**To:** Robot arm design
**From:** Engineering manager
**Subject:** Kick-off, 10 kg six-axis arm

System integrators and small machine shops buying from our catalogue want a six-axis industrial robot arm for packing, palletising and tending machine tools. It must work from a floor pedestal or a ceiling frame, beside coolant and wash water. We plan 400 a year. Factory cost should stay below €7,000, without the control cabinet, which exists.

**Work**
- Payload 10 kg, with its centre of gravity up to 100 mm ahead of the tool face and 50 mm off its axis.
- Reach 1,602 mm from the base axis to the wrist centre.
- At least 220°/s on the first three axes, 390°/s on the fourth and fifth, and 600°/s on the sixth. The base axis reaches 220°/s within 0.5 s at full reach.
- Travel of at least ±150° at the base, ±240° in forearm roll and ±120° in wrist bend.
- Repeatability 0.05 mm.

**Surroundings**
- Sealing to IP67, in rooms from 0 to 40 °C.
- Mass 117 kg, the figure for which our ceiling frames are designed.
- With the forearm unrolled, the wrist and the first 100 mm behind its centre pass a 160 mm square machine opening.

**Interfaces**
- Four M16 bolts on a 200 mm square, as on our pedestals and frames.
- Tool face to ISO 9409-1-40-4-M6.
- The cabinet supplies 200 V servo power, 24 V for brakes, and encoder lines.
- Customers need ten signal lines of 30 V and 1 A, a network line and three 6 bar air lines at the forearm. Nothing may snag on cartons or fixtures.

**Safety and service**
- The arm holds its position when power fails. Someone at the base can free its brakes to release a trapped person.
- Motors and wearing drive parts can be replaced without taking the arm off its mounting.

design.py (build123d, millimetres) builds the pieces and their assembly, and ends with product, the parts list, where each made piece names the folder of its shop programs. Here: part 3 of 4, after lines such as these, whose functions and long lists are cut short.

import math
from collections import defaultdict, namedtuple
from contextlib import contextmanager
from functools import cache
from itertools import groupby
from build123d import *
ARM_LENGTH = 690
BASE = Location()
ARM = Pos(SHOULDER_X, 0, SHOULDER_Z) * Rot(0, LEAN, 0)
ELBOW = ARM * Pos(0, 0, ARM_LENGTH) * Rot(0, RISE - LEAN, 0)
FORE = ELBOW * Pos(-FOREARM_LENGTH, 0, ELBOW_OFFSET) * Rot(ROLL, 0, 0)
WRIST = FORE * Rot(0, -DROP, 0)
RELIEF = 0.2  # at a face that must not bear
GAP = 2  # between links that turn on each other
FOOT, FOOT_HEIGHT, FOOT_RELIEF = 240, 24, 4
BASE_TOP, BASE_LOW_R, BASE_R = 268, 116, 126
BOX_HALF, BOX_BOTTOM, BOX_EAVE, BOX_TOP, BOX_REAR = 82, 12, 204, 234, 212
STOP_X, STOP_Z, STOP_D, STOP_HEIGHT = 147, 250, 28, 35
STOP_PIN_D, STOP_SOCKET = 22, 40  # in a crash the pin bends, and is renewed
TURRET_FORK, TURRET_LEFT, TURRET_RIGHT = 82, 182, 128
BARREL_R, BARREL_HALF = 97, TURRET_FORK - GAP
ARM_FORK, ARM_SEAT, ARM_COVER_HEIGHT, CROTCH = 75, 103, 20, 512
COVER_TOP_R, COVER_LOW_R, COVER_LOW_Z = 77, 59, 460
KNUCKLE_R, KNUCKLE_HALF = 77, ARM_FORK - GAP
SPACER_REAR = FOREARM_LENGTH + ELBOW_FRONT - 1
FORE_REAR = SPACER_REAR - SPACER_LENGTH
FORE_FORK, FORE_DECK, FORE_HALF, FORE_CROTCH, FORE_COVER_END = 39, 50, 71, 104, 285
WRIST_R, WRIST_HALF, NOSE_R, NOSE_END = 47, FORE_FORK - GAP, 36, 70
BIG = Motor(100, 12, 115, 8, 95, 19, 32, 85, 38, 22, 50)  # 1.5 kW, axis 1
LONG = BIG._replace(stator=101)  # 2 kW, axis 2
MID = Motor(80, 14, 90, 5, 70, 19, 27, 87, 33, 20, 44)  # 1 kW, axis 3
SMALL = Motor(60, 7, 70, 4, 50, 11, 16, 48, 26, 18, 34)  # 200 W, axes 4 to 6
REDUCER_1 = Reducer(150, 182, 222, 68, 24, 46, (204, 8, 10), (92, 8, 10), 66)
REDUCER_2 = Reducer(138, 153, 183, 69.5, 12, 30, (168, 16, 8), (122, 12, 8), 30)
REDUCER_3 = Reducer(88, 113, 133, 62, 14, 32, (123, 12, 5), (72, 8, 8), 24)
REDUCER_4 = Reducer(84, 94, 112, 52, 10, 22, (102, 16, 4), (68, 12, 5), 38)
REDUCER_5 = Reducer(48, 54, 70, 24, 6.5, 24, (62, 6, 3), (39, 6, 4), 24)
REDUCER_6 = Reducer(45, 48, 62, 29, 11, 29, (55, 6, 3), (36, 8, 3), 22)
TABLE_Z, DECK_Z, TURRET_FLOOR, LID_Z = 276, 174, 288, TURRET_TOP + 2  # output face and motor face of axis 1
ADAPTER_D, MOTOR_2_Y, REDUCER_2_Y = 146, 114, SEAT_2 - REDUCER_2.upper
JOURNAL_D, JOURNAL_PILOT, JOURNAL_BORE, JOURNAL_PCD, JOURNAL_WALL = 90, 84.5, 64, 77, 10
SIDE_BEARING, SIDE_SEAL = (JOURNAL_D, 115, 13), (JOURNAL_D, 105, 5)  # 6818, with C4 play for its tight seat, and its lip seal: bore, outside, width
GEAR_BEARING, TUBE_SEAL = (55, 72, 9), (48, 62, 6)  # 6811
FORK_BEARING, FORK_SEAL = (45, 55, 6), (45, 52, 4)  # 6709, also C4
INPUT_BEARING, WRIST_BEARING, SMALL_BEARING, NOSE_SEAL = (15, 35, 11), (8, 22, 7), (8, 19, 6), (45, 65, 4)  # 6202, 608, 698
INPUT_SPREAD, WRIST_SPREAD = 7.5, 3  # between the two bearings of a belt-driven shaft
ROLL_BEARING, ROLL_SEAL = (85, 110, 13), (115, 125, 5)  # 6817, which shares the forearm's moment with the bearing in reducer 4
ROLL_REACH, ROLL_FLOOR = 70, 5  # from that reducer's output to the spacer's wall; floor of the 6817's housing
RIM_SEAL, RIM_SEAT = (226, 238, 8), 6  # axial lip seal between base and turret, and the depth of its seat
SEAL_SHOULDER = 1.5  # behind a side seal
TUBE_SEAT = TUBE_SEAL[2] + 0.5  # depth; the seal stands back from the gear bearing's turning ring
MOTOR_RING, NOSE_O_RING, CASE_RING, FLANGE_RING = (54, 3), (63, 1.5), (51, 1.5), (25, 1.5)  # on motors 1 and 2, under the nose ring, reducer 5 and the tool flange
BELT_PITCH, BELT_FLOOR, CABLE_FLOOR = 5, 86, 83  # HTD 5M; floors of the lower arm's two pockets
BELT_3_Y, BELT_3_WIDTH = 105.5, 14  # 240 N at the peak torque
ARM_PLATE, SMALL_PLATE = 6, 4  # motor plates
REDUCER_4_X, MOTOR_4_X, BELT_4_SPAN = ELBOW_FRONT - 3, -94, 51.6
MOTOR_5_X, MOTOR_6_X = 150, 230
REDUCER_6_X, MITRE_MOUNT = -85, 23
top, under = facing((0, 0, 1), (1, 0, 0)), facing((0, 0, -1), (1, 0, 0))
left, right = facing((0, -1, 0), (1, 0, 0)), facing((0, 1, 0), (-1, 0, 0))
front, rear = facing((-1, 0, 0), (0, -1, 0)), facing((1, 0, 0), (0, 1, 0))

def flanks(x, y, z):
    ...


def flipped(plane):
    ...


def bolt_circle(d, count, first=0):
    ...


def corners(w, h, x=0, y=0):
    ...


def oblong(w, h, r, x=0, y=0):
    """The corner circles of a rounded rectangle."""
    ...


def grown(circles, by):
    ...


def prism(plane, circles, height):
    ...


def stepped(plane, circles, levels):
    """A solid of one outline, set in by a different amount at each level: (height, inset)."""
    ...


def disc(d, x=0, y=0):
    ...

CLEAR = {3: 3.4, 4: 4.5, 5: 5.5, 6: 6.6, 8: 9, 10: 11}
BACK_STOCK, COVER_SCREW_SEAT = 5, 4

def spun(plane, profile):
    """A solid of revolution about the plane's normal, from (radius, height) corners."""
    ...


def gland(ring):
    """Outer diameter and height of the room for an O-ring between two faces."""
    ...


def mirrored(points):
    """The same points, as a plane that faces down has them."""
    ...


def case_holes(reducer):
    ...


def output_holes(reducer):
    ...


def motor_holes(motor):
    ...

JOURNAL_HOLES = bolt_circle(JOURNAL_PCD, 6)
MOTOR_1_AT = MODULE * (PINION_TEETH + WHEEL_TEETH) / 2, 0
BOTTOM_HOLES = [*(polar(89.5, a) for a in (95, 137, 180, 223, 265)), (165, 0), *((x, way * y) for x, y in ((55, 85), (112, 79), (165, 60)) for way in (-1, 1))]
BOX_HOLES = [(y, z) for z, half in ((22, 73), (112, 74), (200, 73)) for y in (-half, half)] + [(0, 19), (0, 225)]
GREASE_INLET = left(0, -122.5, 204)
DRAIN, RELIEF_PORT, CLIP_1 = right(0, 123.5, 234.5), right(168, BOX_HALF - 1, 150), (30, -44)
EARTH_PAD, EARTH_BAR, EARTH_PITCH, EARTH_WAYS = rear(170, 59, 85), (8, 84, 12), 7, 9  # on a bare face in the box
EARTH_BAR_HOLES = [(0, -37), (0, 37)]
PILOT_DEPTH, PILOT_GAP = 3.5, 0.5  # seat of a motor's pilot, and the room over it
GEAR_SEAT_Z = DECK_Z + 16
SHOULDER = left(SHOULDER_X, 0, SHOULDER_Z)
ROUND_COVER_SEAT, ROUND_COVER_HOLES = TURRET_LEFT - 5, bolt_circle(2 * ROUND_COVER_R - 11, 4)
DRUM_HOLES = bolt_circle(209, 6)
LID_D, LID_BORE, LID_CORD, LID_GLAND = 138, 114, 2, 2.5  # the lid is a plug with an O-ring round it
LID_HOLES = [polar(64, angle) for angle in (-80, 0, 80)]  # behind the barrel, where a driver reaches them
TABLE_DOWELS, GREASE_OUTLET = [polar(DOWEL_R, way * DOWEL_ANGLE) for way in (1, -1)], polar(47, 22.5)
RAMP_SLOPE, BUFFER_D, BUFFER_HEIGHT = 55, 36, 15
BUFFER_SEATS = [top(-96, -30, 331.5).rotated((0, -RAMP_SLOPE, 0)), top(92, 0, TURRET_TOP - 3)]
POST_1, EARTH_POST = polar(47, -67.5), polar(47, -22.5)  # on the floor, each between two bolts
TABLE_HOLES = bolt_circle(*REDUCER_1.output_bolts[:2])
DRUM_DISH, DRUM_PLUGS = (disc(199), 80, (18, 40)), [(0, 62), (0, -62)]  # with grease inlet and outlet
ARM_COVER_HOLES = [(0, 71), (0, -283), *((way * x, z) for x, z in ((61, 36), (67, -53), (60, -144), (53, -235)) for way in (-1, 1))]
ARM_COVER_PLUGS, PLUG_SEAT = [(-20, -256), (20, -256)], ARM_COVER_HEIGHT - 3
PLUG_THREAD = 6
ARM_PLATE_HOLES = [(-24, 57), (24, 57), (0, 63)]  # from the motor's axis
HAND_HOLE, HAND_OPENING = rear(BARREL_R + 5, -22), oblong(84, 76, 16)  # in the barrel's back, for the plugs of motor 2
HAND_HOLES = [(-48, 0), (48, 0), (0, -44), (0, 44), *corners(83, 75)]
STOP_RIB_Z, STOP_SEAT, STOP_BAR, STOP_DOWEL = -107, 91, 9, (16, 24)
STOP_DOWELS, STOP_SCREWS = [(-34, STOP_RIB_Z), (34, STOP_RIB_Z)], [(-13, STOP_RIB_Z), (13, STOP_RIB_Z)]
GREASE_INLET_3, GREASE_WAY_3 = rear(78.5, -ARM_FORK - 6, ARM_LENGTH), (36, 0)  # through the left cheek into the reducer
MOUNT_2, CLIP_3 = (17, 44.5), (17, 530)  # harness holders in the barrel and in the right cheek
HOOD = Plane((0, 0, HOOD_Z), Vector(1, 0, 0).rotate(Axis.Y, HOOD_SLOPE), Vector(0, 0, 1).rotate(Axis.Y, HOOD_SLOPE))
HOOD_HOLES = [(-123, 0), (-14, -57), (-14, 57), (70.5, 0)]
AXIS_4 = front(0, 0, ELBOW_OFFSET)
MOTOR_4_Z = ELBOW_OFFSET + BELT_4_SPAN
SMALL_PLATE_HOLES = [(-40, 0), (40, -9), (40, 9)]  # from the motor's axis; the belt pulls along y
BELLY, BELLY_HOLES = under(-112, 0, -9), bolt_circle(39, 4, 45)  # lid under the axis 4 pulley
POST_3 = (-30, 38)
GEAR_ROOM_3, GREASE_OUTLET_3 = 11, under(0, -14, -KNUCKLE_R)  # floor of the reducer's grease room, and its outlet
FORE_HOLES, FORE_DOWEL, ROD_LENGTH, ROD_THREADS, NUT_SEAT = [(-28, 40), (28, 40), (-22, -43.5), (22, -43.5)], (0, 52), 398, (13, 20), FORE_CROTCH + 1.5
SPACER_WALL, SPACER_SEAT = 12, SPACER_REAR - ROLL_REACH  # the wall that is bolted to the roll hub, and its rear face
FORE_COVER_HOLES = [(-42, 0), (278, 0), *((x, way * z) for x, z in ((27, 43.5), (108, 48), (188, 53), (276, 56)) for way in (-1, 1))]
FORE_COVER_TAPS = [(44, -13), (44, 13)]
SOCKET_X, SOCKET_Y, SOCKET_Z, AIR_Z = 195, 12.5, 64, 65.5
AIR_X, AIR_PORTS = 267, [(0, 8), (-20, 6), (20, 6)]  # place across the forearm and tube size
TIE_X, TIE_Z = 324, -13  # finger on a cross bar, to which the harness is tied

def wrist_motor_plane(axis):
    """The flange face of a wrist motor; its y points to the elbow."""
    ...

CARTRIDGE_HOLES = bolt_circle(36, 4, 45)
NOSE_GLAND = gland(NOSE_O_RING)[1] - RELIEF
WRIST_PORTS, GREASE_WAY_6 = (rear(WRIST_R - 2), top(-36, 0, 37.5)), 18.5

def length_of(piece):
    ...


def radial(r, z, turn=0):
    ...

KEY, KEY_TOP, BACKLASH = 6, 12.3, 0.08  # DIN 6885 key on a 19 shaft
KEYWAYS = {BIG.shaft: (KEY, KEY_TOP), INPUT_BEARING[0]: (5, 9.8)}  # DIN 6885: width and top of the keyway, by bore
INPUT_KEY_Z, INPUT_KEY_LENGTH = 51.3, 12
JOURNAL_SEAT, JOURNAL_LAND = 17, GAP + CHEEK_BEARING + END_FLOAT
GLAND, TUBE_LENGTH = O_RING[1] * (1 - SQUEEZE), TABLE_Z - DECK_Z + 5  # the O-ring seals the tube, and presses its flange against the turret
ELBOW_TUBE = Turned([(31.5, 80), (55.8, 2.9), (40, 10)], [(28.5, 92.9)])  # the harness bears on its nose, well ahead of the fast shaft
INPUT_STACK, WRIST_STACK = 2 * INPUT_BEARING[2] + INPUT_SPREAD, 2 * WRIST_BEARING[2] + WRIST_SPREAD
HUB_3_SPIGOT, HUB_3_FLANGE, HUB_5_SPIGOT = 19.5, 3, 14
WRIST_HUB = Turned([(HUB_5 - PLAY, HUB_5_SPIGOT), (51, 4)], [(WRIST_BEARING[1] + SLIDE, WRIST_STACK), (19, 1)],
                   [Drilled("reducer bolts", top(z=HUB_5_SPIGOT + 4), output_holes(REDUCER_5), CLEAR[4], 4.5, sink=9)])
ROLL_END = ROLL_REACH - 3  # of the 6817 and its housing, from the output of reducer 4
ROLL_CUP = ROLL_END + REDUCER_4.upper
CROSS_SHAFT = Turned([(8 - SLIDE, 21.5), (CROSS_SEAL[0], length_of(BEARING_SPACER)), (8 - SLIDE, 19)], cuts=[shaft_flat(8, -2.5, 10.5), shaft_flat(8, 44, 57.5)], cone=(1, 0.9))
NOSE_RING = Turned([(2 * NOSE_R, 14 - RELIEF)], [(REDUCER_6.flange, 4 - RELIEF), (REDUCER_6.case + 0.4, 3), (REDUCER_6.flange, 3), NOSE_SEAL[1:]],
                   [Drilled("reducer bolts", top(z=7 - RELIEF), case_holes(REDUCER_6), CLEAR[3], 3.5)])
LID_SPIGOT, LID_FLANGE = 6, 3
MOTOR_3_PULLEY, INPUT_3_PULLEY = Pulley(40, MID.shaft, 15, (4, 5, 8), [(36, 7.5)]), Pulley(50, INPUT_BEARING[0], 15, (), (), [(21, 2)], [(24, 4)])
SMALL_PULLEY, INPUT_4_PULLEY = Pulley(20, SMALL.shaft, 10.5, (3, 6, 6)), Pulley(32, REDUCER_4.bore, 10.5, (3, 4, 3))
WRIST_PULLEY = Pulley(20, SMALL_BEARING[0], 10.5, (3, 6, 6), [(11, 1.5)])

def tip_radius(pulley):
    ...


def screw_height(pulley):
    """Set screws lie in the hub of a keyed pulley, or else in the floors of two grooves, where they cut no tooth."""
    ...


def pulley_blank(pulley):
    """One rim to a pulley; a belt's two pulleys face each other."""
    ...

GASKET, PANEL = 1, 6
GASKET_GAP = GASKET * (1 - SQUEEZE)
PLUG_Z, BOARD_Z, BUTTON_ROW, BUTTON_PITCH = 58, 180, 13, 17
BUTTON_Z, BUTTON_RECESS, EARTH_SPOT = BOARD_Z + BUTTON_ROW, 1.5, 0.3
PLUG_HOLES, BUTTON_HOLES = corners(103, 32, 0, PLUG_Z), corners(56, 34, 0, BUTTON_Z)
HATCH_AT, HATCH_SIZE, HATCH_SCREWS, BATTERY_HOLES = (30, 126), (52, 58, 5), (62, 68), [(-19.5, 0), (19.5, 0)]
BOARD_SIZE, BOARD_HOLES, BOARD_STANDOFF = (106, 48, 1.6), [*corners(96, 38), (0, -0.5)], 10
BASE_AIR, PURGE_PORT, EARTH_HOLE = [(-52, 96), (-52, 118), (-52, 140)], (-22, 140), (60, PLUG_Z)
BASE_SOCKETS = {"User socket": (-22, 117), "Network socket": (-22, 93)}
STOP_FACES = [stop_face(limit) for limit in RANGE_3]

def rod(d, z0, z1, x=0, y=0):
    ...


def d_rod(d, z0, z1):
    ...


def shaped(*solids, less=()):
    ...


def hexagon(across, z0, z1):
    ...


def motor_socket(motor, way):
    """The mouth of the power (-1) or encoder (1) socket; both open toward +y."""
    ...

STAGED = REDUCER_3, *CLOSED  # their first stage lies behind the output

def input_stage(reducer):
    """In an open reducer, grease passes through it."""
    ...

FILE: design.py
def make_reducer_input(reducer, z0, z1, bore):
    """The first stage or wave generator, with a D-bore."""
    stage = [input_stage(reducer)] if reducer in STAGED else []
    return shaped(rod(reducer.bore - 0.02, z0, z1), *stage, less=[d_rod(bore + 0.02, -reducer.length, z1)])


def make_hollow_generator():
    end = REDUCER_4_X - MOTOR_4_X + 6
    return shaped(rod(REDUCER_4.bore - 0.02, end + 14, -2), d_rod(REDUCER_4.bore - 0.02, end, end + 14), input_stage(REDUCER_4), less=[rod(32.5, end, 0)])


def make_inner_ring(bearing):
    bore, outside, width = bearing
    return shaped(rod(bore + 0.32 * (outside - bore), 0, width), less=[rod(bore, 0, width)])


def make_outer_ring(bearing):
    """With the balls and seals, which stand back from its faces."""
    bore, outside, width = bearing
    balls, land = (bore + 0.32 * (outside - bore)) / 2 + 0.02, (outside - 0.32 * (outside - bore)) / 2
    return shaped(spun(top(), [(land, 0), (outside / 2, 0), (outside / 2, width), (land, width), (land, width - 0.3), (balls, width - 0.3), (balls, 0.3), (land, 0.3)]))


def make_rim_seal():
    """Its lip leans outward, so that water presses it on."""
    r, outside, height = RIM_SEAL[0] / 2, RIM_SEAL[1] / 2, RIM_SEAL[2]
    return shaped(spun(top(), [(r, 0), (outside, 0), (outside, 4.5), (r + 2.5, 4.5), (outside + 0.6, height - 0.6), (outside, height + 0.1), (r, 4.5)]))


def make_lip_seal(seal, oversize=0):
    r, outside, width = seal[0] / 2, (seal[1] + oversize) / 2, seal[2]
    return shaped(spun(top(), [(r + 1, 0), (outside, 0), (outside, width), (outside - 1, width), (outside - 1, 1.2), (r + 2, 1.2), (r + 1.2, width - 0.8), (r - 0.1, width - 1.2)]))


def make_belt(driver, driven, span, width):
    # The driven pulley is at the origin, the motor along +y. The belt has no teeth
    path = [(0, 0, tip_radius(driven)), (0, span, tip_radius(driver))]
    return shaped(prism(top(z=-width / 2), grown(path, 1.7), width), less=[prism(top(z=-width / 2), path, width)])


MITRE_TEETH, MITRE_MODULE, MITRE_SCREW_Z = 20, 1.25, 18.5


def make_mitre_gear():
    """The apex of the pitch cone is the origin."""
    r, m = MITRE_TEETH * MITRE_MODULE / 2, MITRE_MODULE
    flank = [(-1.5 * m, 1.2), (-0.5 * m, 1.08), (0, 0.92), (0.5 * m, 0.68), (m, 0.38)]
    heel = [Vector(r + h * math.sqrt(0.5), way * w, r - h * math.sqrt(0.5)) for way in (1, -1) for h, w in flank[::way]]
    tooth = Solid.make_loft([Wire.make_polygon([p * size for p in heel]) for size in (1, 0.7)], ruled=True)
    body = spun(top(), [(4, 9.6), (8, 9.6), (11.4, 13.65), (10.5, 14.7), (9, 14.7), (9, 22), (5.5, 22), (5.5, MITRE_MOUNT), (4, MITRE_MOUNT)])
    return shaped(body, *(tooth.rotate(Axis.Z, 360 * k / MITRE_TEETH) for k in range(MITRE_TEETH)), less=[prism(rear(z=MITRE_SCREW_Z), disc(4), 10)])


CLIP_REACH, CLIP_FOOT, MOUNT_HEIGHT = 17, 3, 4


def make_clip(bore):
    """DIN 3016 clip: its screw is at the origin, the harness runs along y."""
    loop = left(CLIP_REACH, 6, bore / 2 + 1.5)
    return shaped(prism(loop, disc(bore + 3), 12), prism(top(), oblong(CLIP_REACH + 6, 12, 2, CLIP_REACH / 2 - 2), CLIP_FOOT), less=[prism(loop, disc(bore), 12), rod(CLEAR[5], 0, CLIP_FOOT)])


def make_tie_mount():
    """Its screw is at the origin; the harness runs along y, over the bridge that the tie goes round."""
    slot, tunnel = prism(top(), oblong(3, 6, 0.5, CLIP_REACH - 7.5), MOUNT_HEIGHT), prism(top(), oblong(16, 6, 0.5, CLIP_REACH), 2)
    return shaped(prism(top(), oblong(CLIP_REACH + 11, 14, 2, CLIP_REACH / 2 + 0.5), MOUNT_HEIGHT), less=[slot, tunnel, rod(CLEAR[5], 0, MOUNT_HEIGHT)])


def make_grommet():
    """Lines the cable way through a journal and the wall behind it; z = 0 is that wall's outer face."""
    r, low, high = JOURNAL_BORE / 2, -JOURNAL_WALL, JOURNAL_LAND + 2
    lip = [(0, 0), (1.5, 0), (1.5, 1), (1, 1.5), (-0.8, 1.5), (-2, 0)]
    return shaped(spun(top(), [*((r + x, high + z) for x, z in lip), *((r + x, low - z) for x, z in lip[::-1])]))


def make_stud():
    return shaped(rod(5, 0, 15))


def make_lock_nut():
    return shaped(hexagon(8, 0, 4.7), rod(7, 4.7, 6.2), less=[rod(5, 0, 6.2)])


def make_cap_nut():
    return shaped(hexagon(13, 0, 6.4), rod(12.3, 6.4, 9.85), Solid.make_sphere(6.15, top(z=9.85), 0), less=[rod(8, 0, 9.6)])


SEAL_WASHER, SERRATED_WASHER = (8.7, 16, 1), (4.3, 8, 0.5)


def make_ring(bore, outside, thickness):
    return shaped(rod(outside, 0, thickness), less=[rod(bore, 0, thickness)])


WASHERS = {4: (4.3, 12, 1), 5: (5.3, 10, 1), 6: (6.4, 18, 1.6), 10: (10.5, 20, 2)}  # ISO 7089; M4 and M6: ISO 7093


def make_washer(size):
    return make_ring(*WASHERS[size])

def make_dowel(d, length):
    return shaped(stepped(top(), disc(d), [(0, d / 10), (d / 10, 0), (length - d / 10, 0), (length, d / 10)]))


def make_parallel_key():
    return shaped(prism(top(), [(0, 2.5, 2.5), (0, INPUT_KEY_LENGTH - 2.5, 2.5)], 5))


def make_o_ring(bore, cord):
    return shaped(Solid.make_torus((bore + cord) / 2, cord / 2))


def make_post(length):
    return shaped(hexagon(8, 0, length), rod(5, -8, 0), less=[rod(5, length - 10, length)])


def make_pillar(length):
    return shaped(hexagon(8, 0, length), less=[rod(5, 0, 10), rod(5, length - 10, length)])


def make_standoff():
    return shaped(rod(4.2, 0, BOARD_STANDOFF), less=[rod(3, BOARD_STANDOFF - 6, BOARD_STANDOFF)])


def make_earth_bar():
    """Wires enter from the side, each under a clamping screw of its own."""
    width, length, height = EARTH_BAR
    ways = [(k - (EARTH_WAYS - 1) / 2) * EARTH_PITCH for k in range(EARTH_WAYS)]
    return shaped(prism(top(), oblong(width, length, 0.5), height), *(rod(6, height, height + 3, 0, y) for y in ways),
                  less=[*(prism(rear(-width, y, height / 2), disc(5), 2 * width) for y in ways), *(rod(CLEAR[5], 0, height, *p) for p in EARTH_BAR_HOLES)])


def make_arm_buffer():
    r = BUFFER_D / 2
    side = Wire.make_polygon([(x, 0, z) for x, z in ((r, BUFFER_HEIGHT - 4), (r, 0), (4, 0), (4, -10), (0, -10), (0, BUFFER_HEIGHT))], close=False)
    dome = Edge.make_tangent_arc((0, 0, BUFFER_HEIGHT), (1, 0, 0), (r, 0, BUFFER_HEIGHT - 4))
    return shaped(Solid.revolve(Face(Wire([*side.edges(), dome])), 360, Axis.Z))


def make_relief_valve():
    return shaped(hexagon(24, 0, 6), rod(21, 6, 14), rod(20, -8, 0), less=[rod(14, -8, 8)])


def make_cover_plug():
    return shaped(rod(17, 0, 3), rod(12, -PLUG_THREAD, 0), less=[hexagon(6, -3, 3)])


AIR_LENGTH, SOCKET_LENGTH = 18, 10
BRANCH_LENGTH, BRANCH_PORTS = 18, (-5.5, 5.5)


def make_air_fitting(tube):
    return shaped(hexagon(17, 0, 3), rod(tube + 5, 3, 5), rod(14, -AIR_LENGTH, 0), less=[rod(tube - 2, -AIR_LENGTH, 5), rod(tube, -6, 5), rod(tube, -AIR_LENGTH, -8)])


def make_air_branch():
    """Its stem plugs into the inner end of an 8 mm fitting."""
    return shaped(rod(8, -10, 0), prism(top(), [(x, 0, 5.5) for x in BRANCH_PORTS], BRANCH_LENGTH),
                  less=[rod(6, -10, 6), prism(top(z=2), [(x, 0, 2.5) for x in BRANCH_PORTS], 4), *(rod(4, 4, BRANCH_LENGTH, x) for x in BRANCH_PORTS)])


def make_panel_socket():
    return shaped(hexagon(20, 0, 4), rod(17, 4, 15), rod(16, -SOCKET_LENGTH, 0), less=[rod(12, 5, 15)])


def make_connector_housing():
    """Size 16B bulkhead housing with its locking lever."""
    levers = [prism(rear(x), oblong(52, 31, 9, 0, 32.5), 3) - prism(rear(x), oblong(42, 21, 5, 0, 32.5), 3) for x in (-47.5, 44.5)]
    return shaped(prism(top(), oblong(113, 43, 5), 4), prism(top(), oblong(93, 43, 5), 24), *levers, prism(top(z=46), oblong(95, 22, 3), 7),
                  less=[prism(top(), oblong(82, 35, 3), 24), *(rod(CLEAR[4], 0, 4, x, y - PLUG_Z) for x, y in PLUG_HOLES)])


MODULE_PITCH = 14.7


def make_connector_insert():
    """A frame with a signal module and three power modules, and its earth contact at the end."""
    signal, *power = ((k - 1.5) * MODULE_PITCH for k in range(4))
    contacts = [(1.5, signal + 3 * i - 4.5, 3 * j - 12) for i in range(4) for j in range(9)] + [(5, 35, 0)]
    contacts += [(5, x, y) for x in power for y in (-12, -5, 2)] + [(2.5, *p) for x in power for p in corners(6, 5, x, 10.5)]
    return shaped(prism(top(z=-10), oblong(82, 35, 3), 30), less=[rod(d, 10, 20, x, y) for d, x, y in contacts])


def make_battery():
    return shaped(prism(top(), oblong(30, 54, 4), 17), prism(top(), oblong(48, 12, 4), 2), less=[rod(CLEAR[4], 0, 2, *p) for p in BATTERY_HOLES])


# ---------------------------------------------------------------- Where each copy sits, in the order of assembly
PLACES, BODIES, JOINS, ORDER = defaultdict(list), defaultdict(list), [], []
benches = [ORDER]


def on(frame, plane):
    return frame * plane.location


def point(place, *p):
    return (place * Pos(*p)).position


def way(place, x=0, y=0, z=0):
    return point(place, x, y, z) - place.position


def up(place):
    return way(place, z=1)


def fit(piece, body, place):
    PLACES[piece].append(place)
    BODIES[body].append(f"{piece}-{len(PLACES[piece])}")
    return BODIES[body][-1]


def step(copies, *moves):
    """Puts copies in; the moves lead from their place outward."""
    how = {"path": list(moves)} if len(moves) > 1 else {"from": moves[0].normalized(), "travel": moves[0].length} if moves else {}
    benches[-1].append({"put": copies, **how})


def put(piece, body, place, *moves, pressed_in=None):
    """A move is a vector in the copy's own frame, or a length along its z."""
    copy = fit(piece, body, place)
    step([copy], *(way(place, *m) if isinstance(m, tuple) else up(place) * m for m in moves))
    JOINS.extend([[copy, pressed_in, "press"]] if pressed_in else [])
    return copy


@contextmanager
def bench(name, *moves):
    """Builds a group aside, then puts it in."""
    benches.append([])
    yield
    steps = benches.pop()
    benches[-1].append({"group": name, "steps": steps})
    step([f"@{name}"], *moves)


def screws(size, body, seat, points, kind="Screw", travel=4):
    # Screws, set screws and plugs go in with thread locker, which also seals through holes; it is no piece
    step([fit(f"{kind} {size}", body, seat * Pos(*p)) for p in points], up(seat) * (int(size.split("x")[1]) + travel))


def washers(size, body, seat, points):
    """Gives the seat on top of them."""
    step([fit(f"Washer M{size}", body, seat * Pos(*p)) for p in points], up(seat) * 15)
    return seat * Pos(0, 0, WASHERS[size][2])


def bond(copy, other):
    """Retaining compound in a round seat, or sealant on a joint face."""
    JOINS.append([copy, other, "glue"])


def o_ring(piece, ring, body, floor, travel=20):
    """floor: that of its gland, looking out of it."""
    put(piece, body, floor * Pos(0, 0, gland(ring)[1] / 2), travel)


def bearing(name, place, housing, shaft, travel):
    """housing and shaft: the ring's body and, unless it slides, its seat and join. The glue is retaining compound."""
    rings = [fit(f"{name} {ring} ring", body, place) for ring, (body, *_) in (("outer", housing), ("inner", shaft))]
    JOINS.extend([ring, *join] for ring, (_, *join) in zip(rings, (housing, shaft)) if join)
    step(rings, up(place) * travel)


def motor(name, axis, body, place, *moves):
    MOTOR_NAMES[axis] = f"{name} {{}}-{len(PLACES[f'{name} stator']) + 1}"
    step([fit(f"{name} {part}", f"motor {axis}" if part == "rotor" else body, place) for part in ("stator", "rotor", "brake", "encoder")], *moves)


def reducer(axis, case, output, drive, travel):
    """Case, output and input, each as (body, place)."""
    step([fit(f"Reducer {axis} {part}", *where) for part, where in (("case", case), ("output", output), ("input", drive))], up(case[1]) * travel)


def set_screw(body, place, z, flat, length, d=4, turn=0):
    put(f"Set screw M{d}x{length}", body, on(place, radial(flat + length, z, turn)), 22)


def pulley(piece, sizes, body, place, *moves):
    """One set screw bears on the key or flat, the other on the round."""
    put(piece, body, place, *moves)
    size, *lengths = sizes.screws
    seats = KEY_TOP - 0.3 if sizes.bore in KEYWAYS else sizes.bore / 2 - 1, sizes.bore / 2
    for seat, length, turn in zip(seats, lengths, (0, 90)):
        set_screw(body, place, screw_height(sizes), seat, length, size, turn)


def belt_drive(axis, body, place, belt, belt_place, *moves, turn=0):
    """A motor with its plate and pulley, then its belt, then the three screws that hold the tension."""
    name, sizes, plate, thickness, points, wheel, wheel_sizes, screw = (
        ("1000 W motor", MID, "Arm motor plate", ARM_PLATE, ARM_PLATE_HOLES, "Arm motor pulley", MOTOR_3_PULLEY, ("M5x14", "M5x16")) if axis == 3 else
        ("200 W motor", SMALL, "Small motor plate", SMALL_PLATE, SMALL_PLATE_HOLES, "Small motor pulley", SMALL_PULLEY, ("M4x10", "M4x12")))
    MOTORS[axis] = frame = place * Rot(0, 0, turn)
    with bench(f"drive {axis}", *moves):
        motor(name, axis, body, frame)
        pulley(wheel, wheel_sizes, f"motor {axis}", *((frame * Pos(0, 0, 3.5), 30) if axis == 3 else (on(frame, under(z=sizes.shaft_length)), -25)))
        put(plate, body, place, 40)
        screws(screw[0], body, on(place, under(z=-sizes.side / 10)), motor_holes(sizes))
    benches[-1].append({"put": [fit(belt, body, belt_place)], "in_place": "wound"})  # an endless belt, slipped over the pulleys while slack
    seat, points = (on(place, under()), mirrored(points)) if axis == 4 else (place * Pos(0, 0, thickness), points)
    screws(screw[1], body, seat, points)


def clip(name, bore, body, place, travel):
    """It is closed round the harness once that is pulled in."""
    copy = put(f"Clip {bore}", body, place, travel)
    HOLDS[name] = {"by": copy, "after": copy, "at": point(place, CLIP_REACH, 0, bore / 2 + 1.5), "along": way(place, y=1)}
    return place * Pos(0, 0, CLIP_FOOT)


def tie_mount(name, bundle, body, place, *moves):
    """Where no driver reaches once the drives are in, the harness is tied to a mount."""
    HOLDS[name] = {"tie": put("Tie mount", body, place, *moves), "at": point(place, CLIP_REACH, 0, bundle / 2 + MOUNT_HEIGHT), "along": way(place, y=1)}
    screws("M5x10", body, place * Pos(0, 0, MOUNT_HEIGHT), [(0, 0)])


def side_support(cheek, housing, link_body, link_copy):
    """Seal, bearing and hollow journal in the cheek opposite a reducer; cheek: its inner face, looking outward."""
    put("Side seal", housing[0], cheek * Pos(0, 0, SEAL_SHOULDER), 120, pressed_in=housing[1])
    bearing("Side bearing", cheek * Pos(0, 0, SEAL_SHOULDER + SIDE_SEAL[2]), (*housing, "press"), (link_body,), 120)
    bond(put("Journal", link_body, cheek * Pos(0, 0, -GAP - 2), 120), link_copy)
    screws("M5x25", link_body, cheek * Pos(0, 0, JOURNAL_SEAT - GAP - 2), JOURNAL_HOLES)
    put("Grommet", link_body, cheek * Pos(0, 0, -GAP), 130)


def spread_bearings(name, joint, hub, width, spread, fixed, turning, seal=None):
    """The two bearings of a belt-driven input, with a sleeve between their inner rings, on which the seal of an open reducer runs."""
    seats = (fixed, f"{joint} bearing housing-1", "glue"), (turning, f"{joint} shaft-1", "glue")
    bearing(name, hub * Pos(0, 0, width + spread), *seats, -40)
    inward = on(hub, under(z=width + spread))
    if seal:
        put(seal, fixed, inward, 40, pressed_in=f"{joint} bearing housing-1")
        bond(f"{joint} sleeve-1", f"{joint} shaft-1")
    put(f"{joint} sleeve", turning, inward, 40)
    bearing(name, hub, *seats, -40)


def gear_cartridge(piece, shaft, shaft_end, body, axis, turn=0, seal=None):
    """A mitre gear on its shaft in two bearings, with a spacer between them, or a seal on the shaft's collar; axis: at the wrist centre, looking outward."""
    outer, shaft_place = FORE_DECK - SMALL_BEARING[2], on(axis * Rot(0, 0, turn), under(z=shaft_end))
    with bench(piece.lower(), up(axis) * 90):
        housing = put(piece, "wrist", axis * Pos(0, 0, MITRE_MOUNT))
        bond(housing, "Wrist body-1")
        seats = ("wrist", housing, "glue"), (body, f"{shaft}-1", "glue")
        bearing("Small bearing", axis * Pos(0, 0, outer), *seats, -40)
        if seal:
            put(seal, "wrist", on(axis, under(z=outer)), 40, pressed_in=housing)
            put(shaft, body, shaft_place, 70)
        else:
            put("Bearing spacer", "wrist", axis * Pos(0, 0, MITRE_MOUNT + SMALL_BEARING[2]), -40)
        bearing("Small bearing", axis * Pos(0, 0, MITRE_MOUNT), *seats, -25)
        if not seal:
            put(shaft, body, shaft_place, -70)
        put("Mitre gear", body, axis * Rot(0, 0, turn), -25)
        set_screw(body, axis * Rot(0, 0, turn), MITRE_SCREW_Z, 3, 5)


MOTORS, MOTOR_NAMES, HOLDS = {}, {}, {}

# Axis 1
TABLE = Pos(0, 0, TABLE_Z)
MOTORS[1] = Pos(*MOTOR_1_AT, DECK_Z) * Rot(0, 0, -90)
put("Base", "base", BASE)
put("Tube seal", "base", Pos(0, 0, GEAR_SEAT_Z - GEAR_BEARING[2] - TUBE_SEAT), 110, pressed_in="Base-1")
# The bearing is pressed onto the centre gear on the bench; its outer ring then slides into the base, on retaining compound.
with bench("reducer 1", Vector(0, 0, 110)):
    reducer(1, ("base", TABLE), ("turret", TABLE), ("input 1", TABLE), 100)
    bearing("Gear bearing", Pos(0, 0, GEAR_SEAT_Z - GEAR_BEARING[2]), ("base", "Base-1", "glue"), ("input 1", "Reducer 1 input-1", "press"), -30)
bond("Reducer 1 case-1", "Base-1")
screws("M10x40", "base", TABLE * Pos(0, 0, -REDUCER_1.upper), case_holes(REDUCER_1))
with bench("drive 1", Vector(0, 0, -220)):
    motor("1500 W motor", 1, "base", MOTORS[1])
    o_ring("Motor ring", MOTOR_RING, "base", MOTORS[1] * Pos(0, 0, PILOT_DEPTH - PILOT_GAP), 40)
    put("Pinion", "motor 1", MOTORS[1] * Pos(0, 0, 4), 40)
    set_screw("motor 1", MOTORS[1], 13, KEY_TOP - 0.3, 5)
screws("M8x20", "base", on(MOTORS[1], under(z=-BIG.side / 10)), motor_holes(BIG))
for port in (GREASE_INLET, DRAIN):
    put("Grease plug", "base", port.location, 20)
put("Relief valve", "base", RELIEF_PORT.location, 20)
bond(put("Stop pin", "base", Pos(STOP_X, 0, STOP_Z - STOP_SOCKET), 70), "Base-1")
bond(put("Stop buffer", "base", Pos(STOP_X, 0, STOP_Z), 40), "Stop pin-1")
put("Rim seal", "base", Pos(0, 0, BASE_TOP - RIM_SEAT), 30, pressed_in="Base-1")
put("Tube ring", "turret", TABLE * Pos(0, 0, GLAND / 2), 20)
put("Base cable tube", "turret", Pos(0, 0, DECK_Z - 2), 120)
put("Tube liner", "turret", Pos(0, 0, DECK_Z - 5), 120)
for p in TABLE_DOWELS:
    put("Dowel 10x20", "turret", TABLE * Pos(*p, -10), 20, pressed_in="Reducer 1 output-1")
bond(put("Turret", "turret", BASE, 40), "Reducer 1 output-1")
screws("M10x35", "turret", washers(10, "turret", Pos(0, 0, TURRET_FLOOR), TABLE_HOLES), TABLE_HOLES)
put("Grease plug", "turret", Pos(*GREASE_OUTLET, TURRET_FLOOR), 20)
for seat in BUFFER_SEATS:
    put("Arm buffer", "turret", seat.location, 20)
for post in (POST_1, EARTH_POST):
    put("Post 20", "turret", Pos(*post, TURRET_FLOOR), 70)

# Axis 2
with bench("lower arm", up(ARM) * 260):
    put("Lower arm", "arm", ARM)
    tie_mount("barrel", 22, "arm", on(ARM, right(MOUNT_2[0], JOURNAL_WALL - BARREL_HALF, MOUNT_2[1])), 10, (0, -20, 0), 170)
    BAR, RIB = (on(ARM, left(0, y, ARM_LENGTH)) for y in (STOP_BAR - ARM_FORK, -STOP_SEAT))
    for p in STOP_DOWELS:
        put("Stop dowel", "arm", RIB * Pos(*p, -STOP_DOWEL[1]), 45, pressed_in="Lower arm-1")
    with bench("elbow stop", Vector(0, 20, 0), up(ARM) * 220):
        bond(put("Elbow stop", "arm", BAR), "Lower arm-1")
        for face in STOP_FACES:
            bond(put("Elbow buffer", "arm", on(BAR, face), 10), "Elbow stop-1")
    screws("M8x25", "arm", RIB, STOP_SCREWS)
side_support(on(ARM, left(0, -TURRET_FORK)), ("turret", "Turret-1"), "arm", "Lower arm-1")
MOTORS[2], GEAR_2 = on(ARM, right(0, MOTOR_2_Y)) * Rot(0, 0, 90), on(ARM, left(0, REDUCER_2_Y)) * Rot(0, 0, 180)
with bench("drive 2", up(MOTORS[2]) * 200):
    bond(put("Motor adapter", "arm", on(ARM, right(0, BARREL_HALF - 3))), "Lower arm-1")
    o_ring("Motor ring", MOTOR_RING, "arm", MOTORS[2] * Pos(0, 0, PILOT_DEPTH - PILOT_GAP), -50)
    motor("2000 W motor", 2, "arm", MOTORS[2], up(MOTORS[2]) * -70)
    screws("M8x20", "arm", on(MOTORS[2], under(z=-BIG.side / 10)), motor_holes(BIG))
CASE_2 = SHOULDER.offset(-REDUCER_2_Y).location
reducer(2, ("turret", CASE_2), ("arm", GEAR_2), ("motor 2", GEAR_2 * Rot(0, 0, -90)), -60)
bond("Reducer 2 case-1", "Turret-1")
bond("Reducer 2 output-1", "Motor adapter-1")
screws("M8x35", "turret", on(CASE_2, under(z=-REDUCER_2.lower)), case_holes(REDUCER_2))
screws("M8x130", "arm", on(GEAR_2, under(z=9 - REDUCER_2.length)), output_holes(REDUCER_2))
screws("M6x35", "motor 2", MOTORS[2] * Pos(0, 0, BIG.shaft_length + 24), [(0, 0)])

# Axis 3
GEAR_3, HUB_3_AT = on(ARM, left(0, -ARM_FORK - 1, ARM_LENGTH)), on(ARM, left(0, HUB_3_SPIGOT - BELT_FLOOR, ARM_LENGTH))
CASE_3 = on(ELBOW, left(0, -ARM_FORK - 1))
with bench("elbow", Vector(0, 1.5, 0), up(ARM) * 200):
    put("Elbow housing", "elbow", ELBOW)
    with bench("harness post", way(ELBOW, y=-12), way(ELBOW, z=130)):
        put("Post 40", "elbow", on(ELBOW, left(POST_3[0], KNUCKLE_HALF - JOURNAL_WALL, POST_3[1])))
        tie_mount("elbow", 18, "elbow", PLACES["Post 40"][0] * Pos(0, 0, 40) * Rot(0, 0, 90), 10)
    screws("M5x12", "elbow", on(ELBOW, right(POST_3[0], KNUCKLE_HALF - 5.5, POST_3[1])), [(0, 0)])
    reducer(3, ("elbow", CASE_3), ("arm", GEAR_3), ("input 3", GEAR_3), 80)
    bond("Reducer 3 case-1", "Elbow housing-1")
    screws("M5x30", "elbow", CASE_3 * Pos(0, 0, -REDUCER_3.upper), case_holes(REDUCER_3))
    put("Grease plug", "elbow", on(ELBOW, GREASE_OUTLET_3), 20)
bond("Reducer 3 output-1", "Lower arm-1")
screws("M6x6", "arm", on(ARM, GREASE_INLET_3), [(0, 0)], "Set screw")
side_support(on(ELBOW, right(0, ARM_FORK)), ("arm", "Lower arm-1"), "elbow", "Elbow housing-1")
with bench("input 3", Vector(0, -70, 0)):
    bond(put("Elbow bearing housing", "arm", HUB_3_AT), "Lower arm-1")
    spread_bearings("Input bearing", "Elbow", HUB_3_AT, INPUT_BEARING[2], INPUT_SPREAD, "arm", "input 3", "Input seal")
    bond(put("Elbow shaft", "input 3", HUB_3_AT * Pos(0, 0, -20.5), -60), "Reducer 3 input-1")
    put("Parallel key", "input 3", on(PLACES["Elbow shaft"][0], rear(4.5, 0, INPUT_KEY_Z)), 3.5, (0, 20, 0))
screws("M8x30", "arm", HUB_3_AT * Pos(0, 0, HUB_3_SPIGOT + HUB_3_FLANGE), output_holes(REDUCER_3))
PULLEY_3_END = HUB_3_AT * Pos(0, 0, INPUT_STACK + length_of(pulley_blank(INPUT_3_PULLEY)))
put("Elbow pulley", "input 3", on(PULLEY_3_END, under()), -40)
screws("M6x12", "input 3", washers(6, "input 3", PULLEY_3_END * Pos(0, 0, -INPUT_3_PULLEY.recess[0][1]), [(0, 0)]), [(0, 0)])
belt_drive(3, "arm", on(ARM, left(0, -BELT_FLOOR, COVER_LOW_Z)), "Belt 3", on(ARM, left(0, -BELT_3_Y, ARM_LENGTH)) * Rot(0, 0, 180), Vector(0, -175, 0), turn=180)

# Axis 4
CASE_4, GEAR_4 = on(ELBOW, AXIS_4.offset(-REDUCER_4_X)), on(FORE, front(SPACER_REAR - 2))
reducer(4, ("elbow", CASE_4), ("forearm", GEAR_4), ("input 4", CASE_4 * Rot(0, 0, 90)), 90)
bond("Reducer 4 case-1", "Elbow housing-1")
bond(put("Roll bearing housing", "elbow", on(CASE_4, under(z=ROLL_END)), -30), "Elbow housing-1")
bond("Roll bearing housing-1", "Reducer 4 case-1")
screws("M4x25", "elbow", CASE_4 * Pos(0, 0, ROLL_FLOOR - REDUCER_4.upper), case_holes(REDUCER_4), travel=ROLL_CUP)
pulley("Roll pulley", INPUT_4_PULLEY, "input 4", on(ELBOW, AXIS_4.offset(6.4 - MOTOR_4_X)) * Rot(0, 0, 90), -22, (130, 0, 0))
belt_drive(4, "elbow", on(ELBOW, front(MOTOR_4_X, 0, MOTOR_4_Z)), "Belt 4", on(ELBOW, AXIS_4.offset(11.2 - MOTOR_4_X)), way(ELBOW, 24), way(ELBOW, z=90), turn=-90)
put("Elbow cable tube", "forearm", GEAR_4 * Pos(0, 0, -ELBOW_TUBE.outside[0][1]), 90)
put("Roll hub", "forearm", GEAR_4 * Pos(0, 0, -2), 100)
bearing("Roll bearing", GEAR_4 * Pos(0, 0, ROLL_END - ROLL_BEARING[2]), ("elbow", "Roll bearing housing-1", "glue"), ("forearm", "Roll hub-1", "glue"), 30)
with bench("spacer", up(GEAR_4) * 100):
    put("Spacer", "forearm", FORE)
    put("Roll seal", "forearm", on(FORE, rear(SPACER_REAR - ROLL_SEAL[2])), 20, pressed_in="Spacer-1")
screws("M5x90", "forearm", washers(5, "forearm", on(FORE, front(SPACER_SEAT - SPACER_WALL)), output_holes(REDUCER_4)), output_holes(REDUCER_4))
SPACER_FRONT = on(FORE, front(FORE_REAR))
put("Dowel 6x16", "forearm", SPACER_FRONT * Pos(*FORE_DOWEL, -8), 20, pressed_in="Spacer-1")
step([fit("Tie rod", "forearm", SPACER_FRONT * Pos(*p, -ROD_THREADS[0])) for p in FORE_HOLES], way(FORE, -20))
bond(put("Forearm", "forearm", FORE, (-ROD_LENGTH, 0, 0)), "Spacer-1")
for piece, height in (("Seal washer M8", 0), ("Cap nut M8", SEAL_WASHER[2])):
    step([fit(piece, "forearm", on(FORE, front(NUT_SEAT - height)) * Pos(*p)) for p in FORE_HOLES], way(FORE, -170))

# Axes 5 and 6
CASE_5, GEAR_5, GEAR_6 = on(WRIST, left(0, -FORE_FORK - 1)), on(FORE, left(0, -FORE_FORK - 1)), on(WRIST, front(REDUCER_6_X))
HALF_TOOTH = 180 / MITRE_TEETH
GENERATOR_6 = -28.5, -14.5  # its faces, from the output's; it is clamped between the shaft's collar and an end screw
with bench("wrist", way(FORE, y=1.5), way(FORE, -120)):
    put("Wrist body", "wrist", WRIST)
    gear_cartridge("Nose cartridge", "Nose shaft", 70, "input 6", on(WRIST, front()), HALF_TOOTH)
    reducer(6, ("wrist", GEAR_6), ("flange", GEAR_6), ("input 6", GEAR_6 * Rot(0, 0, HALF_TOOTH)), 40)
    bond("Nose shaft-1", "Reducer 6 input-1")
    screws("M4x10", "input 6", washers(4, "input 6", GEAR_6 * Pos(0, 0, GENERATOR_6[1]), [(0, 0)]), [(0, 0)])
    o_ring("Nose O-ring", NOSE_O_RING, "wrist", on(WRIST, front(NOSE_GLAND - NOSE_END)), 30)
    put("Nose ring", "wrist", on(WRIST, front(-NOSE_END - RELIEF)), 30)
    screws("M3x30", "wrist", on(WRIST, front(-NOSE_END - 7)), case_holes(REDUCER_6))
    put("Nose seal", "wrist", on(WRIST, rear(-NOSE_END - RELIEF - length_of(NOSE_RING))), -20, pressed_in="Nose ring-1")
    o_ring("Flange ring", FLANGE_RING, "flange", on(GEAR_6, under()), -20)
    put("Tool flange", "flange", GEAR_6 * Pos(0, 0, -2), 20)
    screws("M3x12", "flange", GEAR_6 * Pos(0, 0, 6), output_holes(REDUCER_6))
    o_ring("Case ring", CASE_RING, "wrist", CASE_5 * Pos(0, 0, -REDUCER_5.length), 40)
    reducer(5, ("wrist", CASE_5), ("forearm", GEAR_5), ("input 5", GEAR_5), 40)
    screws("M3x25", "wrist", CASE_5 * Pos(0, 0, -REDUCER_5.upper), case_holes(REDUCER_5))
    for port in WRIST_PORTS:
        put("Grease plug", "wrist", on(WRIST, port), 20)
bond("Reducer 5 output-1", "Forearm-1")
put("Fork seal", "forearm", on(FORE, right(0, FORE_DECK - FORK_BEARING[2] - FORK_SEAL[2])), 30, pressed_in="Forearm-1")
bearing("Fork bearing", on(FORE, right(0, FORE_DECK - FORK_BEARING[2])), ("forearm", "Forearm-1", "press"), ("wrist",), 30)
gear_cartridge("Cross cartridge", "Cross shaft", 10 + length_of(CROSS_SHAFT), "cross shaft", on(WRIST, right()), seal="Cross seal")
screws("M3x20", "wrist", on(WRIST, right(0, MITRE_MOUNT + 25)), CARTRIDGE_HOLES)
HUB_5_AT = on(FORE, left(0, HUB_5_SPIGOT - FORE_DECK))
with bench("input 5", up(GEAR_5) * 50):
    put("Wrist bearing housing", "forearm", HUB_5_AT)
    spread_bearings("Wrist bearing", "Wrist", HUB_5_AT, WRIST_BEARING[2], WRIST_SPREAD, "forearm", "input 5")
    bond(put("Wrist shaft", "input 5", HUB_5_AT * Pos(0, 0, -14), -40), "Reducer 5 input-1")
screws("M4x20", "forearm", HUB_5_AT * Pos(0, 0, length_of(WRIST_HUB)), output_holes(REDUCER_5), "Sunk screw")
pulley("Wrist pulley", WRIST_PULLEY, "input 5", HUB_5_AT * Pos(0, 0, WRIST_STACK), 30)
put("Wrist sleeve", "cross shaft", on(WRIST, right(0, FORE_DECK)), 30)
pulley("Wrist pulley", WRIST_PULLEY, "cross shaft", on(WRIST, right(0, FORE_DECK + WRIST_SPREAD)), 30)

# The harness is pulled in through the gasket; then its clips, the bottom plate, the connector plate with its board, and the battery on its lid
RING_TERMINAL = 0.8
put("Earth bar", "base", EARTH_PAD.location, 70)
screws("M5x20", "base", EARTH_PAD.offset(EARTH_BAR[2]).location, EARTH_BAR_HOLES)
put("Connector gasket", "base", rear(BOX_REAR).location, 20)
screws("M5x10", "turret", clip("turret", 22, "turret", Pos(*POST_1, TURRET_FLOOR + 20) * Rot(0, 0, 180), 60), [(0, 0)], travel=50)
screws("M5x10", "turret", Pos(0, 0, TURRET_FLOOR + 20 + RING_TERMINAL), [EARTH_POST], travel=50)
screws("M5x10", "arm", clip("cheek", 18, "arm", on(ARM, right(CLIP_3[0], CABLE_FLOOR, CLIP_3[1])), 40), [(0, 0)])
with bench("bottom", Vector(0, 0, -50)):
    bond(put("Bottom plate", "base", under(z=FOOT_RELIEF).location), "Base-1")
    put("Stud", "base", Pos(*CLIP_1, FOOT_RELIEF - 3), -20, pressed_in="Bottom plate-1")
    put("Lock nut", "base", clip("base", 22, "base", Pos(*CLIP_1, FOOT_RELIEF) * Rot(0, 0, -90), 20), 20)
screws("M4x10", "base", under(z=FOOT_RELIEF - 3).location, BOTTOM_HOLES, "Sunk screw")
OUTSIDE = rear(BOX_REAR + GASKET_GAP + PANEL).location
BOARD, HATCH = OUTSIDE * Pos(0, BOARD_Z, -BOARD_STANDOFF - BOARD_SIZE[2]), OUTSIDE * Pos(*HATCH_AT, GASKET_GAP)
BATTERY = on(HATCH, under())
EARTH_LUG = on(OUTSIDE, under(*EARTH_HOLE, EARTH_SPOT - PANEL - SERRATED_WASHER[2]))
with bench("connector plate", Vector(100, 0, 0)):
    put("Connector plate", "base", OUTSIDE * Pos(0, 0, -PANEL))
    for x, y in BOARD_HOLES:
        put("Standoff", "base", on(OUTSIDE, under(x, BOARD_Z + y)), -20, pressed_in="Connector plate-1")
    step([fit(f"Connector {part}", "base", OUTSIDE * Pos(0, PLUG_Z)) for part in ("housing", "insert")], Vector(30, 0, 0))
    screws("M4x10", "base", OUTSIDE * Pos(0, 0, 4), PLUG_HOLES)
    for name, at in BASE_SOCKETS.items():
        put(name, "base", OUTSIDE * Pos(*at), 20)
    put("Purge fitting", "base", OUTSIDE * Pos(*PURGE_PORT), 30)
    for at, (_, tube) in zip(BASE_AIR, AIR_PORTS):
        put(f"Air fitting {tube}", "base", OUTSIDE * Pos(*at), 30)
    put("Air branch", "base", on(PLACES["Air fitting 8"][0], under(z=-AIR_LENGTH)), 15, pressed_in="Air fitting 8-1")
    put("Brake board", "base", BOARD, -20)
    screws("M3x6", "base", on(BOARD, under()), mirrored(BOARD_HOLES))
    put("Serrated washer M4", "base", EARTH_LUG * Pos(0, 0, -SERRATED_WASHER[2]), 10)
    screws("M4x6", "base", EARTH_LUG * Pos(0, 0, RING_TERMINAL), [(0, 0)])
screws("M4x12", "base", OUTSIDE, BOX_HOLES)
put("Battery gasket", "base", OUTSIDE * Pos(*HATCH_AT), 60)
with bench("battery", Vector(60, 0, 0)):
    put("Battery lid", "base", HATCH)
    put("Battery", "base", BATTERY, 30)
    screws("M4x8", "base", BATTERY * Pos(0, 0, 2), BATTERY_HOLES)
screws("M4x12", "base", HATCH * Pos(0, 0, PANEL), corners(*HATCH_SCREWS))

# With the harness pulled in: its outlets on the forearm, and the wrist motors
for name, y in zip(BASE_SOCKETS, (-SOCKET_Y, SOCKET_Y)):
    put(name, "forearm", FORE * Pos(SOCKET_X, y, SOCKET_Z), 20)
for y, tube in AIR_PORTS:
    put(f"Air fitting {tube}", "forearm", FORE * Pos(AIR_X, y, AIR_Z), 30)
put("Air branch", "forearm", on(PLACES["Air fitting 8"][1], under(z=-AIR_LENGTH)) * Rot(0, 0, 90), 40, (0, AIR_X - MOTOR_6_X, 0), (90, 0, 0), pressed_in="Air fitting 8-2")

for axis, span, turn in ((5, MOTOR_5_X, -90), (6, MOTOR_6_X, 0)):
    deck = on(FORE, wrist_motor_plane(axis))
    belt_drive(axis, "forearm", deck, f"Belt {axis}", deck * Pos(0, -span, 10.25), up(deck) * 120, turn=turn)

# Covers. Those without a gasket or O-ring get fresh sealant at each opening.
put("Button gasket", "base", OUTSIDE, 20)
put("Button cover", "base", OUTSIDE, 70)
screws("M4x10", "base", OUTSIDE * Pos(0, 0, COVER_SCREW_SEAT), BUTTON_HOLES)
put("Lid ring", "turret", Pos(0, 0, LID_Z - LID_GLAND / 2), 22, (220, 0, 0))
put("Turret lid", "turret", Pos(0, 0, LID_Z - LID_SPIGOT), 22, (220, 0, 0))
screws("M4x10", "turret", Pos(0, 0, LID_Z + LID_FLANGE), LID_HOLES)
for piece, housing, body, place, size, seat, points in [
        ("Round cover", "Turret-1", "turret", SHOULDER.offset(ROUND_COVER_SEAT).location, "M4x8", 2, ROUND_COVER_HOLES),
        ("Reducer cover", "Turret-1", "turret", flipped(SHOULDER).offset(TURRET_RIGHT).location, "M4x12", COVER_SCREW_SEAT, DRUM_HOLES),
        ("Barrel lid", "Lower arm-1", "arm", on(ARM, HAND_HOLE), "M4x10", 3, HAND_HOLES),
        ("Elbow cover", "Elbow housing-1", "elbow", on(ELBOW, HOOD), "M4x12", COVER_SCREW_SEAT, HOOD_HOLES),
        *(("Arm cover", "Lower arm-1", "arm", on(ARM, side), "M4x12", COVER_SCREW_SEAT, ARM_COVER_HOLES) for side in flanks(0, ARM_SEAT, ARM_LENGTH)),
        *(("Forearm cover", "Forearm-1", "forearm", on(FORE * Rot(turn, 0, 0), left(0, -FORE_DECK)), "M4x12", COVER_SCREW_SEAT, FORE_COVER_HOLES) for turn in (0, 180))]:
    bond(put(piece, body, place, 70), housing)
    screws(size, body, place * Pos(0, 0, seat), points)
for p in DRUM_PLUGS:
    put("Grease plug", "turret", PLACES["Reducer cover"][0] * Pos(*p, DRUM_DISH[1]), 20)
for place in PLACES["Arm cover"]:
    step([fit("Cover plug", "arm", place * Pos(*p, PLUG_SEAT)) for p in ARM_COVER_PLUGS], up(place) * 20)
for place in PLACES["Forearm cover"]:
    screws("M4x4", "forearm", place * Pos(0, 0, FORE_HALF - FORE_DECK), FORE_COVER_TAPS, "Set screw")
bond(put("Elbow lid", "elbow", on(ELBOW, BELLY), 20), "Elbow housing-1")
screws("M3x8", "elbow", on(ELBOW, BELLY.offset(3)), BELLY_HOLES, "Sunk screw")


# ---------------------------------------------------------------- Wiring
# The controller's cabinet holds the drivers, the supplies, their fuses and the stop circuit; it feeds the arm by the base connector.
#   3 x 200 V from one driver for each motor, rated and peak: 7.5 and 23 A (axis 1), 10 and 25 A (axis 2), 5.6 and 14 A (axis 3), on the
#   connector's 40 A contacts and 45 A motor plugs; 1.6 and 4.8 A (axes 4 to 6), on its 10 A contacts
#   5 V 0.1 A and an RS-485 pair, from the same driver to each encoder, in a screened cable of its own; each screen has a pin at both ends
#   24 V 2.5 A and the release line, to the brake board, and from there a pair to each brake
#   3.6 V from the battery, by the brake board, to each encoder
# The 5 V and 24 V lines have a module of their own in the connector.
# Its leading earth contact, which also earths its shell, feeds a bar on the bare iron of the base. From there the connector plate,
# the turret and each motor have a wire and a terminal of their own; the other links are earthed by their motors.
# Twelve user lines (30 V 1 A), a network cable and three air lines run from the connector plate to the forearm.
ENDS, WIRES, CABLES, TAILS = {}, [], [], []


def end(name, copy, by, place, at=(0, 0, 0), out=(0, 0, -1), **words):
    ENDS[name] = {"on": copy, "by": by, "at": point(place, *at), "out": way(place, *out), "row": way(place, 1), **words}


def breakout(name, place, at, along):
    HOLDS[name] = {"at": point(place, *at), "along": way(place, *along)}


def led(place, *points):
    return [point(place, *p) for p in points]


for name, poles, at, amps, mm2 in (("main supply", 9, (MODULE_PITCH / 2, -5), 40, 6), ("wrist supply", 12, (MODULE_PITCH / 2, 10.5), 10, 2.5), ("signals", 36, (-1.5 * MODULE_PITCH, 0), 4, 0.52)):
    end(name, "Connector housing-1", f"heavy-duty {poles}", OUTSIDE * Pos(0, PLUG_Z), (*at, -10), drawn="Connector insert-1", amps=amps, mm2=mm2)
end("leading earth", "Connector insert-1", "ferrule", OUTSIDE, (35, PLUG_Z, -10))
end("earth bar", "Earth bar-1", "ferrule", EARTH_PAD.location, (-EARTH_BAR[0] / 2, 0, EARTH_BAR[2] / 2), (-1, 0, 0), row=up(BASE), pitch=EARTH_PITCH)
end("plate earth", "Serrated washer M4-1", "ring M4", EARTH_LUG, out=(0, -1, 0), row=up(EARTH_LUG))
end("turret earth", "Post 20-2", "ring M5", PLACES["Post 20"][1], (0, 0, 20), (0, -1, 0), row=up(BASE))
ENDS.update({ref: {"board": "Brake board-1", "ref": ref} for ref in ("J1", "J2", "J3")})
WIRES += [["PE", f"earth bar.{pin}", f"{to} earth.1", f"{size} green-yellow"] for pin, to, size in ((7, "turret", "2.5 mm2 PTFE"), (8, "plate", "2.5 mm2 PTFE"), (9, "leading", "4 mm2 PTFE"))]
WIRES += [[net, f"signals.{32 + pin}", f"J1.{pin}", f"AWG20 {colour}", 2.5] for pin, (net, colour) in enumerate((("+24V", "red"), ("GND", "black"), ("RELEASE", "orange"), ("GND", "black")), 1)]
for axis, (sizes, gauge, amps, brake_amps) in enumerate([(BIG, "2.5 mm2", 7.5, 0.6), (LONG, "2.5 mm2", 10, 0.6), (MID, "1.5 mm2", 5.6, 0.45)] + [(SMALL, "AWG22", 1.6, 0.3)] * 3, 1):
    power, encoder, cap, first = f"power {axis}", f"encoder {axis}", MOTOR_NAMES[axis].format("encoder"), 3 * ((axis - 1) % 3)
    supply, plugs, brake = (("wrist supply", ("Micro-Fit 2x3", "Micro-Fit 2x4"), (f"{power}.5", f"{power}.6")) if sizes is SMALL else
                            ("main supply", ("Powerpole 2x2", "Micro-Fit 2x5"), (f"{encoder}.9", f"{encoder}.10")))
    for name, side, plug in zip((power, encoder), (-1, 1), plugs):
        end(name, cap, plug, MOTORS[axis], motor_socket(sizes, side), (0, 1, 0), keyed="coded housing with a latch", fitted_in_place=axis > 1)
    for pin, (net, colour) in enumerate((("U", "red"), ("V", "white"), ("W", "black")), 1):
        WIRES.append([f"{net}{axis}", f"{supply}.{first + pin}", f"{power}.{pin}", f"{gauge} PTFE {colour}", amps])
    WIRES += [["PE", f"earth bar.{axis}", f"{power}.4", f"{gauge} PTFE green-yellow"],
              [f"BRAKE{axis}", f"J2.{7 - axis}", brake[0], "AWG24 PTFE yellow", brake_amps], ["GND", f"J2.{13 - axis}", brake[1], "AWG24 PTFE blue", brake_amps],
              ["BAT+", f"J3.{2 * axis - 1}", f"{encoder}.5", "AWG26 PTFE brown", 0.001], ["BAT-", f"J3.{2 * axis}", f"{encoder}.6", "AWG26 PTFE grey", 0.001]]
    cores = [[f"{net} {axis}", str(5 * (axis - 1) + pin), str(pin), colour, 0.1] for pin, (net, colour) in enumerate((("5V", "red"), ("0V", "black"), ("D+", "blue"), ("D-", "white")), 1)]
    cores.append([f"SCREEN {axis}", str(5 * axis), "7", "green", 0])
    CABLES.append({"kind": "4x0.14 screened robot cable", "d": 4.4, "from": "signals", "to": encoder, "cores": cores})
# The sockets are soldered to tails on the bench, and plug into the harness; so it can also be drawn back through axis 4 and its belt.
USER_LINES = [(f"USER{pin}", "violet") for pin in range(1, 13)]
NETWORK_LINES = [("TX+", "yellow"), ("RX+", "white"), ("TX-", "orange"), ("RX-", "blue"), ("SCREEN", "green")]  # the screen goes to each socket's shell tag
for name, lines, y, amps, cover in (("user", USER_LINES, -SOCKET_Y, 1, "sleeve"), ("network", NETWORK_LINES, SOCKET_Y, 0.05, "twisted")):
    piece = f"{name.title()} socket"
    pairs = ("base", on(PLACES[piece][0], rear(28, 0, -32))), ("forearm", on(FORE, rear(SOCKET_X + 35, y, 39)))
    for k, (place, (body, pair)) in enumerate(zip(PLACES[piece], pairs), 1):
        tail = f"{name.title()} tail {k}"
        socket = {"on": f"{piece}-{k}", "by": "solder", "at": point(place, 0, 0, -SOCKET_LENGTH), "out": -up(place), "fitted_in_place": True,
                  "pins": {str(pin): point(place, *p, -SOCKET_LENGTH) for pin, p in enumerate(bolt_circle(7, len(lines)), 1)}}
        ENDS[f"{name} {k}"], plug = ({"body": body, "by": f"Micro-Fit 2x{math.ceil(len(lines) / 2)}", "at": pair.position, "out": up(pair) * out, "row": way(pair, 1),
                                      "mates": mate, "fitted_in_place": True} for out, mate in ((1, f"{tail}.plug"), (-1, f"Arm.{name} {k}")))
        TAILS.append({"name": tail, "after": f"{piece}-{k}", "ends": {"socket": socket, "plug": plug}, "runs": [{"via": ["socket", 34, "plug"], "cover": cover}],
                      "wires": [[net, f"socket.{pin}", f"plug.{pin}", f"AWG26 PTFE {colour}", amps] for pin, (net, colour) in enumerate(lines, 1)]})
WIRES += [[net, f"user 1.{pin}", f"user 2.{pin}", f"AWG26 PTFE {colour}", 1] for pin, (net, colour) in enumerate(USER_LINES, 1)]
CABLES.append({"kind": "4x0.14 screened robot cable", "d": 4.4, "from": "network 1", "to": "network 2",
               "cores": [[net, str(pin), str(pin), colour, 0.05] for pin, (net, colour) in enumerate(NETWORK_LINES, 1)]})
# The 8 mm air line runs as two 6 mm hoses, which have more bore between them and bear more twist.
for k, side in enumerate(("in", "out")):
    mouths = [("Air branch", k, (x, 0, BRANCH_LENGTH), 1) for x in BRANCH_PORTS] + [("Air fitting 6", 2 * k + n, (0, 0, -AIR_LENGTH), -1) for n in (0, 1)]
    for hose, (piece, n, at, out) in enumerate(mouths, 1):
        end(f"air {side} {hose}", f"{piece}-{n + 1}", "fitting", PLACES[piece][n], at, (0, 0, out), **{"after": "Air branch-2"} if k else {})
CABLES += [{"kind": "PU hose 6x4", "d": 6, "from": f"air in {hose}", "to": f"air out {hose}"} for hose in range(1, 5)]

HOLDS["forearm"] = {"tie": "Forearm-1", "at": point(FORE, TIE_X, 0, 0), "along": way(FORE, -1)}
# Every lead between the base and the connector plate has a loop, which lets the plate come 100 mm off.
breakout("box", BASE, (162, -8, 92), (-0.3, 0.25, 1))
breakout("board", BASE, (158, 8, 140), (0, -0.2, 1))
breakout("loop", BASE, (152, -44, 95), (0, -0.1, -1))
breakout("shoulder", ARM, (0, -35, 150), (0, 0, 1))
breakout("waist", ARM, (0, 25, 330), (0, 0.3, 1))
